**Background**

Parents and nurseries want small children to climb indoors, but few have room for a climbing frame that stays out all day. We want a folding climbing ladder: an A-shaped frame with rungs on both sides, which one child aged one to six climbs up and over, watched by an adult. Between uses it leans against a wall or goes behind a door.

**Goals**

- Open, it takes up no more than 700 mm across, 800 mm front to back and 950 mm in height.
- Folded, it is no deeper than 300 mm.
- At least 450 mm clear width for the climber.
- Top rungs 500 to 750 mm above the floor. No step, including the first and the one across the top, over 160 mm.
- Rungs no thicker than 32 mm, for a toddler's grip.
- Something firm to hold at the top, which also serves for carrying.
- One adult opens, locks and folds it without tools. Open, it has one definite position with every foot flat.

**Constraints**

- 20,000 a year.
- Any one rung carries 1,000 N wherever it is applied, since adults will sit or lean on it. Assume a slippery floor and a careless user.
- It must not fold up under a child.
- Mass no more than 6.5 kg.
- Dry indoor use on a level floor. Finishes must be safe for toys that children mouth.
- Sold flat-packed, with no piece over 900 mm long, and put together at home with simple hand tools.
- The maker is a wooden furniture and toy factory with saws, presses, lathes, moulders, CNC routers, boring machines, steam bending and paint lines. Its suppliers cover timber and board, metal pressing, casting and tube work, plastic moulding, textiles, and standard and special fasteners.

**Design reasoning**

**What an adult on the top rung does to the hinge**

A child of 25 kg is an easy load. The 1,000 N is not, because an A-frame on a slippery floor turns weight at the top into a moment that spreads the feet. That moment, and the small space near the hinge in which to resist it, settle most of this design.

I start with the lean. Each ladder leans 23 degrees, which gives a spread of 711 mm over the toes. With the same rails, 30 degrees would need 860 mm, over the 800 allowed. At 15 degrees the base shrinks to 526 mm and tips more readily.

The next choice is how the ladders fold. One could nest inside the other. That folds flatter and still leaves about 494 mm clear, but it needs two rung lengths. A side plate outside both ladders would also stand a board's thickness, 15 mm, further from the inner rail, and any locking stud between them would have three times the lever. I put the rails edge to edge instead, in nearly one plane, with a plate outside each pair. The plate is bolted to one ladder, the fixed one, and the other swings on it.

To stop the spreading I weigh a folding stay at mid-height against a stop in the plate. At a radius of 400 mm a stay would carry only about 180 N a side, but it crosses the space under the frame and its joint can pinch fingers. I choose a curved slot in the plate, 63 mm from the pivot, with a star knob's stud running in it. The price is force. With 1,000 N on the swinging ladder's top rung, the fixed feet take 393 N at 368 mm from the pivot, or 145 N m. Shared by two studs at 63 mm, that is 1,150 N each.

**A stud that has to be a stop**

The knob also clamps. At 2 N m I estimate 760 N of squeeze, still to be tested. With friction of 0.3 on both faces of the plate, that holds 2 × 0.3 × 760 × 0.063 = 29 N m a side, 57 N m in all. This is less than half of 145, so friction cannot be the stop. The end of the slot is the stop, at 46 degrees, and the clamp only has to prevent folding.

The stud is M8, class 8.8, 60 mm long with 38 mm of plain shank. From mid-plate to the steel washer let into the rail is 7.5 mm, so if the washer props it, it bends at 1,150 × 7.5 / 50.3 = 171 MPa against a yield of 640. With the whole load on one side it bends at 2,300 × 7.5 / 50.3 = 343 MPa. An M6 stud would pass its yield with a foot 65 mm from one rail, at 2,010 × 7.5 / 21.2 = 711 MPa. The slot's end bears 1,150 / (8 × 15) = 10 MPa, and up to twice that with the load beside one rail.

The stud screws into an insert in the end of the swinging ladder's top rung, the lock rung. The insert sits 17 mm below the end face, so the thread starts well behind the bending and 15.5 mm of it engages. The 12.5 mm bore in front of it leaves 4.6 mm of beech at the flats, which is to be tested for splitting. This rung has no screws. Two flats on each end key it in its sockets, because otherwise a foot could roll it and loosen one knob while tightening the other.

A steel washer lies in a recess of the rail round the stud and stands 0.5 mm proud. The knob squeezes the plate against it, so neither board is bent across the gap.

**Two short pivots and no shaft**

A rod through both rail tops would be simple, but it adds a fourteenth bar 63 mm above the lock rung. I use a sleeve nut and bolt on each side. The 8 mm barrel is 31 mm long. Rail, gap and plate add up to 30.5 mm, so the bolt tightens on steel and the joint stays free. A nylon washer keeps the 0.5 mm gap. The swinging rail's top is a half circle of 35 mm radius about the pivot, and it clears the fixed rail by 12 mm at every angle. The folded rails lie the same 12 mm apart, wide enough for a child's finger. A gap of 1 mm would crush it, though it would bring the top rungs 11 mm closer. With 1,000 N on the middle of the lock rung, the studs' 2,300 N and the 393 N that crosses to the fixed ladder put about 1,240 N on each pivot, or 1,240 / (8 × 13.5) = 11 MPa on the recessed rail. The bending of the barrel is to be tested.

For both soles to lie flat, the swinging rail must be shorter: 714 mm from pivot to sole, against 755 mm from upper bolt to sole on the fixed rail.

Two bolts 100 mm apart hold each plate to its fixed rail. The worst rung is the fixed ladder's top one. With 1,000 N at its middle, that ladder's feet push up with 574 N, or 287 N a side at 275 mm, which is 79 N m and 790 N a bolt. Direct load brings this to at most 900 N. The sleeve nut's barrel reaches 10 mm into the plate and takes this in shear, at 900 / (8 × 10) = 11 MPa on the plywood, and up to twice that with the load beside one rail.

**Rungs for small hands and heavy adults**

The rungs are beech dowel, 27.7 mm across. At mid-span 1,000 N gives 131 N m, or 63 MPa, against about 110 for clear beech. At 24 mm it would be 97 MPa, with little left for a flaw in the grain. All thirteen are 538 mm long. The swinging ladder is 1 mm narrower to make its running gaps, and I take that up with sockets 7 mm deep instead of 6.5.

The sockets are 28 mm across. Paint and varnish take up half of the play, so the socket wall carries the weight before the 5 × 50 mm screw touches its hole. The screw only draws the dowel onto the socket floor.

There are seven rungs on the fixed ladder, at 97 mm, and six on the swinging one, at 100 mm. Five a side would leave gaps of 118 and 97 mm, in the 76 to 229 mm range that US safety guidance advises against for children's heads. These leave 69 and 72 mm. A seventh rung on the swinging ladder would bring the mass to 6.52 kg, over the 6.5 allowed.

**Boards, dowels and bought steel**

Rails and plates are 15 mm plywood. Solid wood would be weak across the grain at the pivot holes, the pointed toes and the handle. Behind a 7 mm socket 8 mm remains, and 6.5 mm where the washer recess lies opposite. An 18 mm board would add about 0.6 kg.

At 20,000 frames a year, nested CNC routing suits both. The rails need work on both faces and come in mirrored pairs, because their sockets are blind. The plate has only through features, so one shape serves both sides. Its inside corners keep a 3 mm radius for the cutter. Its upper part holds a D-shaped opening, 126 × 70 mm, as the handle. At 80 mm high it could let a small child's head in.

Dowels are sawn to length and bored at both ends; the lock rung also gets its flats milled. Screws, bolts, sleeve nuts, washers, inserts and knobs are bought.

**Putting it together**

The factory drives the inserts. At home, seven rungs are screwed into one fixed rail and the opposite rail is added. The left plate is bolted on. The swinging ladder is built likewise, with the lock rung on top, and hung on the left pivot with its washers in place. Then come the right-hand sleeves, washers and plate, and last the knobs. Hexagon keys are enough.

**Check against the brief**

- Open size: met, 615 mm over the knobs × 711 × 832 mm.
- Folded depth: met, 260 mm over the plates.
- Clear width: met, 524 mm between the narrower ladder's rails, and 517 mm between the sleeve nuts' heads at the pivots.
- Top rungs: met, 649 and 599 mm up.
- Steps: met, 139 mm at most, with 127 mm across the top and the first rungs 113 and 139 mm up.
- Rung thickness: met, 27.7 mm.
- Handhold: met, a handle in each plate above the top rungs.
- No tools, one open position, flat feet: met, with knobs turned by hand, slots that end at 46 degrees and soles cut at 23.
- 1,000 N anywhere: met in the rungs by the sum above. In the studs it would be met, slack knobs and a slippery floor included, only if the washers propped them, with 343 MPa in one stud at the worst place. As drawn they do not: a stud can shift 0.3 mm in washer and recess but only 0.2 mm in the rail's hole, so the 6.5 mm of plywood behind the washer props it and that becomes 2,300 × 12.75 / 50.3 = 583 MPa, too near the yield of 640, so the washers must fit stud and recess more closely than the rail's hole fits the stud. Still to be tested are the bending of the pivot barrels, which carry up to twice as much with the load beside one rail, the studs' support in the rails, and the lock rung's ends for splitting.
- No folding under a child: missed if the knobs are left slack, and to be tested with them tight, as it rests on knob friction. A sprung catch that locks by itself, both open and folded, must replace the clamping knobs, leaving the studs as fixed stops that no child can unscrew. Its place, its spring and its release by one adult have still to be worked out.
- Mass: not shown. About 8.4 litres of wood at an assumed 0.7 kg/l is 5.9 kg, or 6.3 kg with hardware, but 0.73 kg/l would use up the margin. Boards and dowels must be weighed before release.
- Longest piece: met, 799 mm.
- Hand-tool assembly: met, with hexagon keys of 3 and 4 mm.
- Toy-safe finishes: water-based varnish and paint, to be tested.

Weak spots remain. The gap between the two top rungs, 100 mm, still lies in the range advised against for children's heads, so safety is missed there. It needs, after all, a bar on the pivot line to split it, and how the swinging rails hold that bar where the pivot sleeves have their heads has still to be worked out. The bar lies 25 mm further from the swinging feet than the lock rung, which puts a tenth more on the studs. With the bar the mass is 6.5 kg, which leaves nothing for the catch, so the ladders must also be 60 mm narrower, which saves 14 × 0.06 × 0.42 = 0.35 kg and leaves 464 mm clear. That makes 6.2 kg before the catch and the wider feet, whose weight must still be checked. With a 25 kg child at mid-rung, about 130 N sideways at the top rung tips the frame. Feet reaching out to the 700 mm allowed must raise this to 130 × 350 / 277 = 164 N, to be tested with the child at a rung's end. Their form, and a fixing to the rails that survives an adult's weight, have still to be worked out. Part open, only friction holds it, and a careless user may still let a child climb it; how the catch is to prevent that has to be settled with its design. The knobs can be unscrewed completely. The inserts sit in end grain, and their pull-out is to be tested. The rung screws will need retightening, and the fixed ladder's top two lie under the plates, which each need a small hole for the key, not in the model yet. Folded, the frame does not stand by itself. Adult fingers, thicker than the 12 mm gap, must be kept clear as the rails close, and a guard or a wider gap for this is still to be designed. Small fingertips must be kept out of the 8.5 mm slots as the studs travel, so each slot needs a cover that moves with its stud.

The model that follows has none of these yet, and all five hold up its release:

- the catch, with the studs as fixed stops
- the bar that splits the top gap, with the narrower ladders
- wider stance
- finger protection at the slots and closing rails
- closer-fitting washers to prop the studs

design.py (build123d, millimetres) builds the pieces and their assembly, and ends with product, the parts list, where each made piece names the folder of its shop programs. Its other words: bodies: what moves as one, the first standing still; joints: a tree, each at 0 in the pose drawn; after: joints that move first; holds_by: the pair that keeps a setting, or hand, or load; lifted: off the floor for this move; stops: copies that meet at the end of a range; order: each copy with the way it comes from, and how far; show: about six seconds of the product at work; stands: false if it is held, hung or bolted down; comes_out: pulls right out; carries: the load of its use; yearly: how many are made in a year; spec: the ratings, loads, sizes and flows of such a product.

FILE: design.py
"""Folding climbing triangle: two ladders, hinged between two B-shaped plates and locked by star knobs."""
from math import acos, cos, degrees, radians, sin, tan

from build123d import *


# Frame
PLY = 15
EDGE_R = 1.5
CLEAR_WIDTH = 525  # between the fixed rails
RUNNING_GAP = 0.5  # between each swing rail and its plate, kept by two washers
LEAN = 23  # of each ladder when open
OPENING = 2 * LEAN

# Rails
RAIL_W = 70
RAIL_GAP = 12  # room for a child's finger between the folded rails, and round the top of the swing rail as it turns
RAIL_STEP = RAIL_W + RAIL_GAP
TOE_R = 12
HEEL_R = 8
FIXED_LENGTH = 755  # upper bolt to sole, on the centre line
BOLT_PITCH = 100
PIVOT_DROP = 6  # below the upper bolt
SWING_LENGTH = FIXED_LENGTH - PIVOT_DROP - RAIL_STEP * tan(radians(LEAN))  # both soles lie flat when open
LOCK_RADIUS = 63  # pivot to knob
FIXED_COUNT, FIXED_PITCH = 7, 97  # both pitches leave gaps under 76, too small for a child's head
SWING_COUNT, SWING_PITCH = 6, 100
FIXED_RUNGS = [BOLT_PITCH / 2 + i * FIXED_PITCH for i in range(FIXED_COUNT)]  # below the upper bolt
SWING_RUNGS = [LOCK_RADIUS + i * SWING_PITCH for i in range(SWING_COUNT)]  # below the pivot
SOCKET_D, SOCKET_LEAD_IN = 28, 0.5
SOCKET_DEPTH = 6.5
KEY_W, KEY_L = 22, 5.5  # two flats at the bottom of the lock rung's sockets keep it from turning
KEY_CORNER_R, KEY_RELIEF = 5, 0.4
SLEEVE_D = 8  # barrel of an M6 sleeve nut
SLEEVE_HOLE = SLEEVE_D + 0.2
STUD_HOLE = 8.4  # ISO 273 fine clearance for M8; it props the stud's plain shank

# Rungs
RUNG_PLAY = 0.3  # paint and varnish fill half of it, so that the socket bears before the screw
RUNG_D = SOCKET_D - RUNG_PLAY
RUNG_LENGTH = CLEAR_WIDTH + 2 * SOCKET_DEPTH
FLATS_W, FLATS_L = KEY_W - RUNG_PLAY, KEY_L + 0.5  # on the lock rung's ends
PILOT_D, PILOT_DEPTH = 3.7, 44
INSERT_HOLE, INSERT_HOLE_DEPTH = 10.5, 45
INSERT_BORE, INSERT_SUNK = 12.5, 17  # sunk, so that the stud's thread lies far behind its greatest bending

# Hinge plate, upright as when the frame is open, measured from the corner of its back and bottom
PLATE_H = 267
PIVOT_AT = (135, 92)
CORNER_R = 18
LOWER_LOBE_X, LOWER_LOBE_R = 127, 73
UPPER_LOBE_X, UPPER_LOBE_R = 122, 66
HANDLE_X, HANDLE_Y = 30, 171
HANDLE_W, HANDLE_H = 126, 70  # too low for a child's head
INSIDE_R = 3  # the cutter's corner in notch and handle
SLOT_W = 8.5

# Bought hardware: bolts and sleeve nuts, washers, rung screws, inserts, star knobs
THREAD, PITCH = 6, 1  # ISO M6 on bolts and sleeve nuts
STUD_D, STUD_PITCH = 8, 1.25  # ISO M8 on inserts and knobs
HEAD_D, HEAD_H, HEAD_RIM, HEAD_FLAT, HEAD_KEY = 12, 2.8, 0.8, 7, 4
BOLT_L = 16
SLEEVE_L, SLEEVE_THREAD_L = 25, 18  # the barrel crosses from rail into plate and carries the shear
PIVOT_FLOAT = 0.5  # the pivot bolt is tightened on the end of its barrel and leaves the boards free
PIVOT_SLEEVE_L = 2 * PLY + RUNNING_GAP + PIVOT_FLOAT
WASHER_T = 2
PIVOT_WASHER_D, PIVOT_WASHER_HOLE = 24, 8.4  # nylon, M8
CLAMP_WASHER_D, CLAMP_WASHER_HOLE = 24, 8.4  # ISO 7093 M8; the knob clamps the plate on it
RECESS_D, RECESS_DEPTH = CLAMP_WASHER_D + 0.2, WASHER_T - RUNNING_GAP  # holds either washer captive behind the plate
SCREW_HEAD, SCREW_KEY = 8, 3
SCREW_D, SCREW_L, SCREW_NECK, SCREW_LEAD, SCREW_HOLE = 5, 50, 8, 2.2, 5.2
INSERT_L, INSERT_D, INSERT_CORE, INSERT_LEAD, INSERT_KEY, INSERT_DRIVE = 25, 12, 10, 2.5, 8.2, 4
KNOB_D, KNOB_H, KNOB_LOBES, KNOB_TURN = 30, 15, 6, 40
KNOB_WAIST, KNOB_FLUTE_R, KNOB_TIP_R = 24.5, 7, 2
KNOB_CAP_D, KNOB_CAP_H = 22, 3
KNOB_HUB_D, KNOB_HUB_H = 18, 3
STUD_L, STUD_THREAD_L = 60, 22  # as ISO 4014 M8 x 60: the plain shank crosses plate and rail and is the opening stop
ANCHOR_D, ANCHOR_L = 9, 10

# Places in the folded frame, upright on the toes of the fixed ladder
SOLE_Z = TOE_R - TOE_R / cos(radians(LEAN)) + (RAIL_W / 2 - TOE_R) * tan(radians(LEAN))
FIXED_Y, SWING_Y = -RAIL_STEP / 2, RAIL_STEP / 2
TOP_Z = SOLE_Z + FIXED_LENGTH
PIVOT_Z = TOP_Z - PIVOT_DROP
INNER_X = CLEAR_WIDTH / 2
OUTER_X = INNER_X + PLY
PLATE_X = OUTER_X + PLY
SWING_X = OUTER_X - RUNNING_GAP
INSERT_X = RUNG_LENGTH / 2 - INSERT_SUNK
STUD_ENTRY = STUD_L - (PLATE_X - INSERT_X)  # into the insert

LEFT, RIGHT = SIDES = (-1, 1)
ON_BASE = (Align.CENTER, Align.CENTER, Align.MIN)
HANGING = (Align.CENTER, Align.CENTER, Align.MAX)

# Each rail's length and socket depth, then its screwed rungs, sleeve holes, lock rung and washers below the centre of its round top
FIXED_RAIL = dict(length=FIXED_LENGTH, depth=SOCKET_DEPTH, screws=FIXED_RUNGS, sleeves=[0, BOLT_PITCH], locks=[], washers=[])
SWING_RAIL = dict(length=SWING_LENGTH, depth=SOCKET_DEPTH + RUNNING_GAP, screws=SWING_RUNGS[1:], sleeves=[0], locks=[LOCK_RADIUS], washers=[0, LOCK_RADIUS])

# Four holes of the screw drill clear a keyed socket's corners
RELIEF_AT = Vector(0, SOCKET_D / 2 + KEY_RELIEF - SCREW_HOLE / 2).rotate(Axis.Z, -degrees(acos(FLATS_W / RUNG_D)))
RELIEFS = [Vector(i * RELIEF_AT.X, j * RELIEF_AT.Y) for i in SIDES for j in SIDES]

# The plate's three sleeve holes, about the pivot
PLATE_HOLES = [Vector(0, 0), *(Vector(-RAIL_STEP, PIVOT_DROP - drop).rotate(Axis.Z, -LEAN) for drop in FIXED_RAIL["sleeves"])]


def rail_outline(length, toe):
    """Round top about the origin, foot toward +X; toe is the side of the long edge, +1 or -1 in Y."""
    slant = RAIL_W / 2 * tan(radians(LEAN))
    toe_corner, heel_corner = (length + slant, toe * RAIL_W / 2), (length - slant, -toe * RAIL_W / 2)
    with BuildSketch() as outline:
        with BuildLine():
            sides = Polyline((0, toe_corner[1]), toe_corner, heel_corner, (0, heel_corner[1]))
            ThreePointArc(sides @ 1, (-RAIL_W / 2, 0), sides @ 0)
        make_face()
        fillet(outline.vertices().sort_by_distance(toe_corner)[0], TOE_R)
        fillet(outline.vertices().sort_by_distance(heel_corner)[0], HEEL_R)
    return outline.face()


def keyed_socket():
    with BuildSketch() as socket:
        Circle(SOCKET_D / 2)
        Rectangle(RAIL_W, KEY_W, mode=Mode.INTERSECT)
        fillet(socket.vertices().filter_by(lambda corner: abs(corner.Y) > 1), KEY_CORNER_R)
    return socket.face()


def make_rail(toe, length, depth, screws, sleeves, locks, washers):
    """Outer face on z = 0, sockets in the inner face above."""
    with BuildPart() as rail:
        extrude(rail_outline(length, toe), amount=PLY, dir=(0, 0, 1))
        fillet(rail.faces().filter_by(Plane.XY).edges(), EDGE_R)
        for x in screws + locks:
            with Locations((x, 0, PLY)):
                Hole(SOCKET_D / 2, depth - KEY_L if x in locks else depth)
                Cone(SOCKET_D / 2, SOCKET_D / 2 + SOCKET_LEAD_IN, SOCKET_LEAD_IN, align=HANGING, mode=Mode.SUBTRACT)
        for x in locks:
            extrude(Pos(x, 0, PLY) * keyed_socket(), amount=depth, dir=(0, 0, -1), mode=Mode.SUBTRACT)
            with Locations((x, 0, PLY)):
                Hole(STUD_HOLE / 2)
                with Locations(*RELIEFS):
                    Hole(SCREW_HOLE / 2, depth)
        with Locations(*[Location((x, 0, 0), (180, 0, 0)) for x in screws]):
            CounterSinkHole(SCREW_HOLE / 2, SCREW_HEAD / 2, counter_sink_angle=90)
        with Locations(*[(x, 0) for x in sleeves]):
            Hole(SLEEVE_HOLE / 2)
        for x in washers:
            with Locations((x, 0)):
                Hole(RECESS_D / 2, RECESS_DEPTH)
    return rail.part


def make_fixed_rail_left():
    return make_rail(LEFT, **FIXED_RAIL)


def make_fixed_rail_right():
    return make_rail(RIGHT, **FIXED_RAIL)


def make_swing_rail_left():
    return make_rail(-LEFT, **SWING_RAIL)


def make_swing_rail_right():
    return make_rail(-RIGHT, **SWING_RAIL)


def plate_outline():
    """The B with its handle opening, about the pivot."""
    with BuildSketch() as outline:
        Rectangle(UPPER_LOBE_X, PLATE_H, align=Align.MIN)
        fillet(outline.vertices().group_by(Axis.X)[0], CORNER_R)
        with Locations((UPPER_LOBE_X, PLATE_H - UPPER_LOBE_R)):
            Circle(UPPER_LOBE_R)
        with Locations((LOWER_LOBE_X, LOWER_LOBE_R)):
            Circle(LOWER_LOBE_R)
        with Locations((LOWER_LOBE_X, 0)):
            Rectangle(LOWER_LOBE_X - CORNER_R, LOWER_LOBE_R, align=(Align.MAX, Align.MIN))
        fillet(outline.vertices().sort_by_distance((LOWER_LOBE_X, 2 * LOWER_LOBE_R))[0], INSIDE_R)
        with Locations((HANDLE_X, HANDLE_Y)):
            Rectangle(HANDLE_W - HANDLE_H / 2, HANDLE_H, align=Align.MIN, mode=Mode.SUBTRACT)
        with Locations((HANDLE_X + HANDLE_W - HANDLE_H / 2, HANDLE_Y + HANDLE_H / 2)):
            Circle(HANDLE_H / 2, mode=Mode.SUBTRACT)
        fillet(outline.vertices().filter_by_position(Axis.X, HANDLE_X - 1, HANDLE_X + 1), INSIDE_R)
    return outline.face().moved(Pos(-Vector(PIVOT_AT)))


def lock_slot():
    """An arc about the pivot, whose ends stop the stud when folded and when open."""
    play = (SLOT_W - STUD_D) / 2 / radians(LOCK_RADIUS)
    with BuildSketch() as slot:
        with BuildLine(mode=Mode.PRIVATE):
            path = CenterArc((0, 0), LOCK_RADIUS, -90 - LEAN + play, OPENING - 2 * play)
        SlotArc(path, SLOT_W)
    return slot.face()


def make_hinge_plate():
    with BuildPart() as plate:
        extrude(plate_outline(), amount=PLY, dir=(0, 0, 1))
        fillet(plate.faces().filter_by(Plane.XY).edges(), EDGE_R)
        extrude(lock_slot(), amount=PLY, dir=(0, 0, 1), mode=Mode.SUBTRACT)
        with Locations(*PLATE_HOLES):
            Hole(SLEEVE_HOLE / 2)
    return plate.part


def make_rung():
    with BuildPart() as rung:
        Cylinder(RUNG_D / 2, RUNG_LENGTH)
        with Locations(*rung.faces().filter_by(Plane.XY)):
            Hole(PILOT_D / 2, PILOT_DEPTH)
    return rung.part


def make_lock_rung():
    with BuildPart() as rung:
        Cylinder(RUNG_D / 2, RUNG_LENGTH)
        with Locations(*rung.faces().filter_by(Plane.XY)):
            CounterBoreHole(INSERT_HOLE / 2, INSERT_BORE / 2, INSERT_SUNK, INSERT_HOLE_DEPTH)
        with Locations(*[(0, i * (FLATS_W + RUNG_D) / 2, j * (RUNG_LENGTH - FLATS_L) / 2) for i in SIDES for j in SIDES]):
            Box(RUNG_D, RUNG_D, FLATS_L, mode=Mode.SUBTRACT)
    return rung.part


def domed_head():
    """The socket head of bolts and sleeve nuts, standing on z = 0."""
    with BuildPart() as head:
        with BuildSketch(Plane.XZ):
            with BuildLine():
                rim = Polyline((HEAD_FLAT / 2, HEAD_H), (0, HEAD_H), (0, 0), (HEAD_D / 2, 0), (HEAD_D / 2, HEAD_RIM))
                RadiusArc(rim @ 0, rim @ 1, HEAD_D / 2)
            make_face()
        revolve(axis=Axis.Z)
        with BuildSketch(Plane.XY.offset(HEAD_H)):
            RegularPolygon(HEAD_KEY / 2, 6, major_radius=False)
        extrude(amount=-HEAD_KEY * 0.6, mode=Mode.SUBTRACT)
    return head.part


def make_bolt():
    with BuildPart() as bolt:
        add(domed_head())
        Cylinder(THREAD / 2, BOLT_L, align=HANGING)
        chamfer(bolt.edges().sort_by(Axis.Z)[0], PITCH * 0.6)
    return bolt.part


def make_sleeve_nut(length=SLEEVE_L):
    with BuildPart() as nut:
        add(domed_head())
        Cylinder(SLEEVE_D / 2, length, align=HANGING)
        chamfer(nut.edges().sort_by(Axis.Z)[0], 0.3)
        with Locations((0, 0, -length)):
            Hole(THREAD / 2, SLEEVE_THREAD_L)
    return nut.part


def make_washer(d, hole):
    with BuildPart() as washer:
        Cylinder(d / 2, WASHER_T, align=ON_BASE)
        Hole(hole / 2)
    return washer.part


def make_rung_screw():
    with BuildPart() as screw:
        Cone(SCREW_D / 2, SCREW_HEAD / 2, (SCREW_HEAD - SCREW_D) / 2, align=HANGING)
        Cylinder(SCREW_D / 2, SCREW_L, align=HANGING)
        chamfer(screw.edges().sort_by(Axis.Z)[0], 1)
        with BuildSketch():
            RegularPolygon(SCREW_KEY / 2, 6, major_radius=False)
        extrude(amount=-SCREW_KEY * 0.8, mode=Mode.SUBTRACT)
    return screw.part


def make_insert():
    with BuildPart() as insert:
        Cylinder(INSERT_D / 2, INSERT_L, align=HANGING)
        chamfer(insert.edges().sort_by(Axis.Z)[0], (INSERT_D - INSERT_CORE) / 2)
        Hole(STUD_D / 2)
        with BuildSketch():
            RegularPolygon(INSERT_KEY / 2, 6, major_radius=False)
        extrude(amount=-INSERT_DRIVE, mode=Mode.SUBTRACT)
    return insert.part


def make_star_knob():
    with BuildPart() as knob:
        shoulder = KNOB_H - KNOB_CAP_H
        with BuildSketch(Plane.XY.offset(KNOB_HUB_H)) as star:
            Circle(KNOB_D / 2)
            with PolarLocations(KNOB_WAIST / 2 + KNOB_FLUTE_R, KNOB_LOBES, start_angle=KNOB_TURN + 180 / KNOB_LOBES):
                Circle(KNOB_FLUTE_R, mode=Mode.SUBTRACT)
            fillet(star.vertices(), KNOB_TIP_R)
        extrude(amount=shoulder - KNOB_HUB_H)
        fillet(knob.faces().filter_by(Plane.XY).edges(), KNOB_TIP_R / 2.5)
        with BuildSketch(Plane.XZ):  # domed cap
            with BuildLine():
                corner = Polyline((0, KNOB_H), (0, shoulder), (KNOB_CAP_D / 2, shoulder))
                TangentArc(corner @ 0, corner @ 1, tangent=(1, 0))
            make_face()
        revolve(axis=Axis.Z)
        Cylinder(KNOB_HUB_D / 2, KNOB_HUB_H, align=ON_BASE)
        Hole(ANCHOR_D / 2, ANCHOR_L)
    return knob.part


def make_knob_stud():
    with BuildPart() as stud:
        Cylinder(ANCHOR_D / 2, ANCHOR_L, align=ON_BASE)
        Cylinder(STUD_D / 2, STUD_L, align=HANGING)
        chamfer(stud.edges().sort_by(Axis.Z)[0], STUD_PITCH * 0.6)
    return stud.part


def facing(way, x, y, z):
    """A place whose Z points across the frame, to the left or right, and whose X points down."""
    return Plane((x, y, z), x_dir=(0, 0, -1), z_dir=(way, 0, 0)).location


FIXED_AT = [(FIXED_Y, TOP_Z - drop) for drop in FIXED_RUNGS]
SWING_AT = [(SWING_Y, PIVOT_Z - drop) for drop in SWING_RUNGS]
BOLTS_AT = [(FIXED_Y, TOP_Z - drop) for drop in FIXED_RAIL["sleeves"]]

if __name__ == "__main__":
    plate, rung, screw, bolt = make_hinge_plate(), make_rung(), make_rung_screw(), make_bolt()
    sleeve_nut, insert, knob, stud = make_sleeve_nut(), make_insert(), make_star_knob(), make_knob_stud()
    pivot_sleeve = make_sleeve_nut(PIVOT_SLEEVE_L)
    pivot_washer, clamp_washer = make_washer(PIVOT_WASHER_D, PIVOT_WASHER_HOLE), make_washer(CLAMP_WASHER_D, CLAMP_WASHER_HOLE)
    assembly = Compound(children=[
        facing(RIGHT, -OUTER_X, FIXED_Y, TOP_Z) * make_fixed_rail_left(),  # Fixed rail left-1
        facing(LEFT, OUTER_X, FIXED_Y, TOP_Z) * make_fixed_rail_right(),  # Fixed rail right-1
        facing(RIGHT, -SWING_X, SWING_Y, PIVOT_Z) * make_swing_rail_left(),  # Swing rail left-1
        facing(LEFT, SWING_X, SWING_Y, PIVOT_Z) * make_swing_rail_right(),  # Swing rail right-1
        *[facing(RIGHT, x, SWING_Y, PIVOT_Z) * Rot(Z=90 + LEAN) * plate for x in (-PLATE_X, OUTER_X)],  # Hinge plate
        facing(RIGHT, 0, *FIXED_AT[0]) * rung,  # Red rung-1
        facing(RIGHT, 0, *FIXED_AT[1]) * rung,  # Blue rung-1
        facing(RIGHT, 0, *FIXED_AT[2]) * rung,  # Yellow rung-1
        facing(RIGHT, 0, *FIXED_AT[3]) * rung,  # Mint rung-1
        facing(RIGHT, 0, *FIXED_AT[4]) * rung,  # Orange rung-1
        facing(RIGHT, 0, *FIXED_AT[5]) * rung,  # Red rung-2
        facing(RIGHT, 0, *FIXED_AT[6]) * rung,  # Blue rung-2
        facing(RIGHT, 0, *SWING_AT[0]) * make_lock_rung(),  # Lock rung-1
        facing(RIGHT, 0, *SWING_AT[1]) * rung,  # Red rung-3
        facing(RIGHT, 0, *SWING_AT[2]) * rung,  # Yellow rung-2
        facing(RIGHT, 0, *SWING_AT[3]) * rung,  # Blue rung-3
        facing(RIGHT, 0, *SWING_AT[4]) * rung,  # Orange rung-2
        facing(RIGHT, 0, *SWING_AT[5]) * rung,  # Mint rung-2
        *[facing(s, s * x, *at) * screw for x, rungs in ((OUTER_X, FIXED_AT), (SWING_X, SWING_AT[1:])) for s in SIDES for at in rungs],  # Rung screw
        *[facing(s, s * PLATE_X, *at) * bolt for s in SIDES for at in BOLTS_AT],  # Plate bolt
        *[facing(-s, s * INNER_X, *at) * sleeve_nut for s in SIDES for at in BOLTS_AT],  # Sleeve nut
        *[facing(s, s * PLATE_X, SWING_Y, PIVOT_Z) * bolt for s in SIDES],  # Pivot bolt
        *[facing(-s, s * (PLATE_X - PIVOT_SLEEVE_L), SWING_Y, PIVOT_Z) * pivot_sleeve for s in SIDES],  # Pivot sleeve
        *[facing(-s, s * OUTER_X, SWING_Y, PIVOT_Z) * pivot_washer for s in SIDES],  # Pivot washer
        *[facing(-s, s * OUTER_X, *SWING_AT[0]) * clamp_washer for s in SIDES],  # Clamp washer
        *[facing(s, s * INSERT_X, *SWING_AT[0]) * insert for s in SIDES],  # Insert
        *[facing(s, s * PLATE_X, *SWING_AT[0]) * knob for s in SIDES],  # Star knob
        *[facing(s, s * PLATE_X, *SWING_AT[0]) * stud for s in SIDES],  # Knob stud
    ])


def copies(name, first, last):
    return [f"{name}-{i}" for i in range(first, last + 1)]


def board(folder):
    return {"folder": folder, "material": "plywood", "finish": "plywood"}


def painted(colour, folder="rung"):
    return {"folder": folder, "material": "beech", "finish": f"{colour} paint"}


def steel(name, male, d, pitch, start, end, grade="cold-heading steel C10C"):
    thread = {"male": male, "d": d, "pitch": pitch, "from": [0, 0, -start], "to": [0, 0, -end]}
    return {"bought": name, "material": grade, "finish": "zinc steel", "threads": [thread]}


def sleeve(length):
    return steel(f"sleeve nut M6 x {length:g}, domed head {HEAD_D}, hexagon socket 4", False, THREAD, PITCH, length, length - SLEEVE_THREAD_L)


def put(names, way, travel):
    return {"put": names, "from": [way, 0, 0], "travel": travel}


BOLT = steel(f"furniture connector bolt M6 x {BOLT_L}, domed head {HEAD_D}, hexagon socket 4, nylon locking patch", True, THREAD, PITCH, 0, BOLT_L)
KNOB = f"star knob {KNOB_D}, low, M8x{STUD_L} stud of class 8.8, plain shank, thread {STUD_THREAD_L} long"
MINT = "#8fdcc0"
FIXED_SET = ["Red rung-1", "Blue rung-1", "Yellow rung-1", "Mint rung-1", "Orange rung-1", "Red rung-2", "Blue rung-2"]
SWING_SET = ["Red rung-3", "Yellow rung-2", "Blue rung-3", "Orange rung-2", "Mint rung-2"]
LOOSE = {"left knob": 360, "right knob": 360}
TIGHT = dict.fromkeys(LOOSE, 0)
RATED_LOAD = 1000

# Open on a slippery floor, with the rated load on the lock rung: the feet's reach from the pivot, and what the slot's end puts on each stud
SWING_REACH, LOAD_REACH = SWING_LENGTH * sin(radians(LEAN)), LOCK_RADIUS * sin(radians(LEAN))

FIXED_REACH = SWING_REACH + RAIL_STEP / cos(radians(LEAN))
SPREAD_MOMENT = RATED_LOAD * (SWING_REACH - LOAD_REACH) * FIXED_REACH / (SWING_REACH + FIXED_REACH)
STOP_LOAD = round(SPREAD_MOMENT / 2 / LOCK_RADIUS)

product = {
    "name": "Folding climbing triangle",
    "yearly": 20000,

    "pieces": {
        "Fixed rail left": board("fixed_rail_left"),
        "Fixed rail right": board("fixed_rail_right"),
        "Swing rail left": board("swing_rail_left"),
        "Swing rail right": board("swing_rail_right"),
        "Hinge plate": board("hinge_plate"),
        "Red rung": painted("#e51c2a"),
        "Blue rung": painted("#8ad4f4"),
        "Yellow rung": painted("#f1f022"),
        "Mint rung": painted(MINT),
        "Orange rung": painted("#dfa02c"),
        "Lock rung": painted(MINT, "lock_rung"),
        "Rung screw": steel(f"confirmat furniture screw {SCREW_D} x {SCREW_L}, countersunk, hexagon socket 3", True, SCREW_D, -SCREW_LEAD, SCREW_NECK, SCREW_L),
        "Plate bolt": BOLT,
        "Pivot bolt": BOLT,
        "Sleeve nut": sleeve(SLEEVE_L),
        "Pivot sleeve": sleeve(PIVOT_SLEEVE_L),
        "Pivot washer": {"bought": "plastic washer M8, 8.4 x 24 x 2, nylon", "material": "pa66", "finish": "white nylon"},
        "Clamp washer": {"bought": "large or penny washer ISO7093 M8, 24 x 2, zinc steel", "material": "mild steel", "finish": "zinc steel"},
        "Insert": {"bought": f"screw-in insert nut M8 x {INSERT_L}, hexagon socket 8", "material": "zinc alloy", "finish": "zinc",
                   "threads": [{"male": False, "d": STUD_D, "pitch": STUD_PITCH, "from": [0, 0, -INSERT_L], "to": [0, 0, -INSERT_DRIVE]},
                               {"male": True, "d": INSERT_D, "pitch": -INSERT_LEAD, "from": [0, 0, 0], "to": [0, 0, -INSERT_L]}]},
        "Star knob": {"bought": KNOB, "material": "pa6, glass-filled", "finish": "black plastic", "grams": 8},
        "Knob stud": steel(KNOB, True, STUD_D, STUD_PITCH, STUD_L - STUD_THREAD_L, STUD_L, "bolt steel 23MnB4"),
    },
    "bodies": {
        "frame": ["Fixed rail left-1", "Fixed rail right-1", "Hinge plate-1", "Hinge plate-2", *FIXED_SET],
        "swing ladder": ["Swing rail left-1", "Swing rail right-1", "Lock rung-1", *SWING_SET, *copies("Insert", 1, 2), *copies("Rung screw", 15, 24),
                         *copies("Pivot washer", 1, 2), *copies("Clamp washer", 1, 2)],
        "left knob": ["Star knob-1", "Knob stud-1"],
        "right knob": ["Star knob-2", "Knob stud-2"],
    },
    "joints": [
        {"name": "spread", "type": "hinge", "on": "frame", "moves": "swing ladder", "at": [0, SWING_Y, PIVOT_Z], "axis": [1, 0, 0],
         "range": [0, OPENING], "after": LOOSE, "holds_by": ["Star knob-2", "Hinge plate-2"], "lifted": True},  # both knobs clamp alike
        *[{"name": name, "type": "screw", "on": "swing ladder", "moves": name, "at": [s * PLATE_X, *SWING_AT[0]], "axis": [s, 0, 0],
           "pitch": STUD_PITCH, "range": [0, 360 * STUD_ENTRY / STUD_PITCH], "comes_out": True} for name, s in zip(LOOSE, SIDES)],
    ],
    "stops": [  # both studs meet the ends of their slots
        {"joint": "spread", "at": 0, "between": ["Knob stud-2", "Hinge plate-2"]},
        {"joint": "spread", "at": OPENING, "between": ["Knob stud-2", "Hinge plate-2"]},
    ],
    "order": [
        {"put": ["Fixed rail left-1"]},
        put(FIXED_SET, RIGHT, 20),
        put(copies("Rung screw", 1, 7), LEFT, 60),
        put(["Fixed rail right-1"], RIGHT, 20),
        put(copies("Rung screw", 8, 14), RIGHT, 60),
        put(copies("Sleeve nut", 1, 2), RIGHT, 40),
        put(["Hinge plate-1"], LEFT, 20),
        put(copies("Plate bolt", 1, 2), LEFT, 30),
        {"group": "swing ladder", "steps": [
            {"put": ["Lock rung-1"]},
            put(["Insert-1"], LEFT, 50),
            put(["Insert-2"], RIGHT, 50),
            put(["Swing rail left-1"], LEFT, 20),
            put(SWING_SET, RIGHT, 20),
            put(copies("Rung screw", 15, 19), LEFT, 60),
            put(["Swing rail right-1"], RIGHT, 20),
            put(copies("Rung screw", 20, 24), RIGHT, 60),
            put(["Pivot washer-1", "Clamp washer-1"], LEFT, 10),
        ]},
        {"put": ["@swing ladder"], "from": [0, 1, 0], "travel": 130},
        put(["Pivot sleeve-1"], RIGHT, 40),
        put(["Pivot bolt-1"], LEFT, 30),
        put(copies("Sleeve nut", 3, 4), LEFT, 40),
        put(["Pivot sleeve-2"], LEFT, 40),
        put(["Pivot washer-2", "Clamp washer-2"], RIGHT, 20),
        put(["Hinge plate-2"], RIGHT, 20),
        put(copies("Plate bolt", 3, 4), RIGHT, 30),
        put(["Pivot bolt-2"], RIGHT, 30),
        put(["Star knob-1", "Knob stud-1"], LEFT, 70),
        put(["Star knob-2", "Knob stud-2"], RIGHT, 70),
    ],
    "show": [
        {"move": LOOSE, "seconds": 0.7},
        {"move": {"spread": OPENING}, "seconds": 1.8},
        {"move": TIGHT, "seconds": 0.8},
        {"move": LOOSE, "seconds": 0.7},
        {"move": {"spread": 0}, "seconds": 1.5},
        {"move": TIGHT, "seconds": 0.7},
    ],
    "stands": False,
    "carries": [{"on": ["Red rung-1"], "newtons": RATED_LOAD}],  # on any one rung, and only with the frame open
    "spec": {
        "size": [615, 260, 920],  # folded, over knobs and plates
        "grams": 6300,
        "loads": [
            {"on": "Lock rung-1", "newtons": RATED_LOAD, "way": [0, 0, -1]},
            *[{"on": name, "newtons": STOP_LOAD, "way": [0, 1, 0], "at": [s * (OUTER_X + PLY / 2), *SWING_AT[0]]} for name, s in zip(copies("Knob stud", 1, 2), SIDES)],
        ],
    },
}
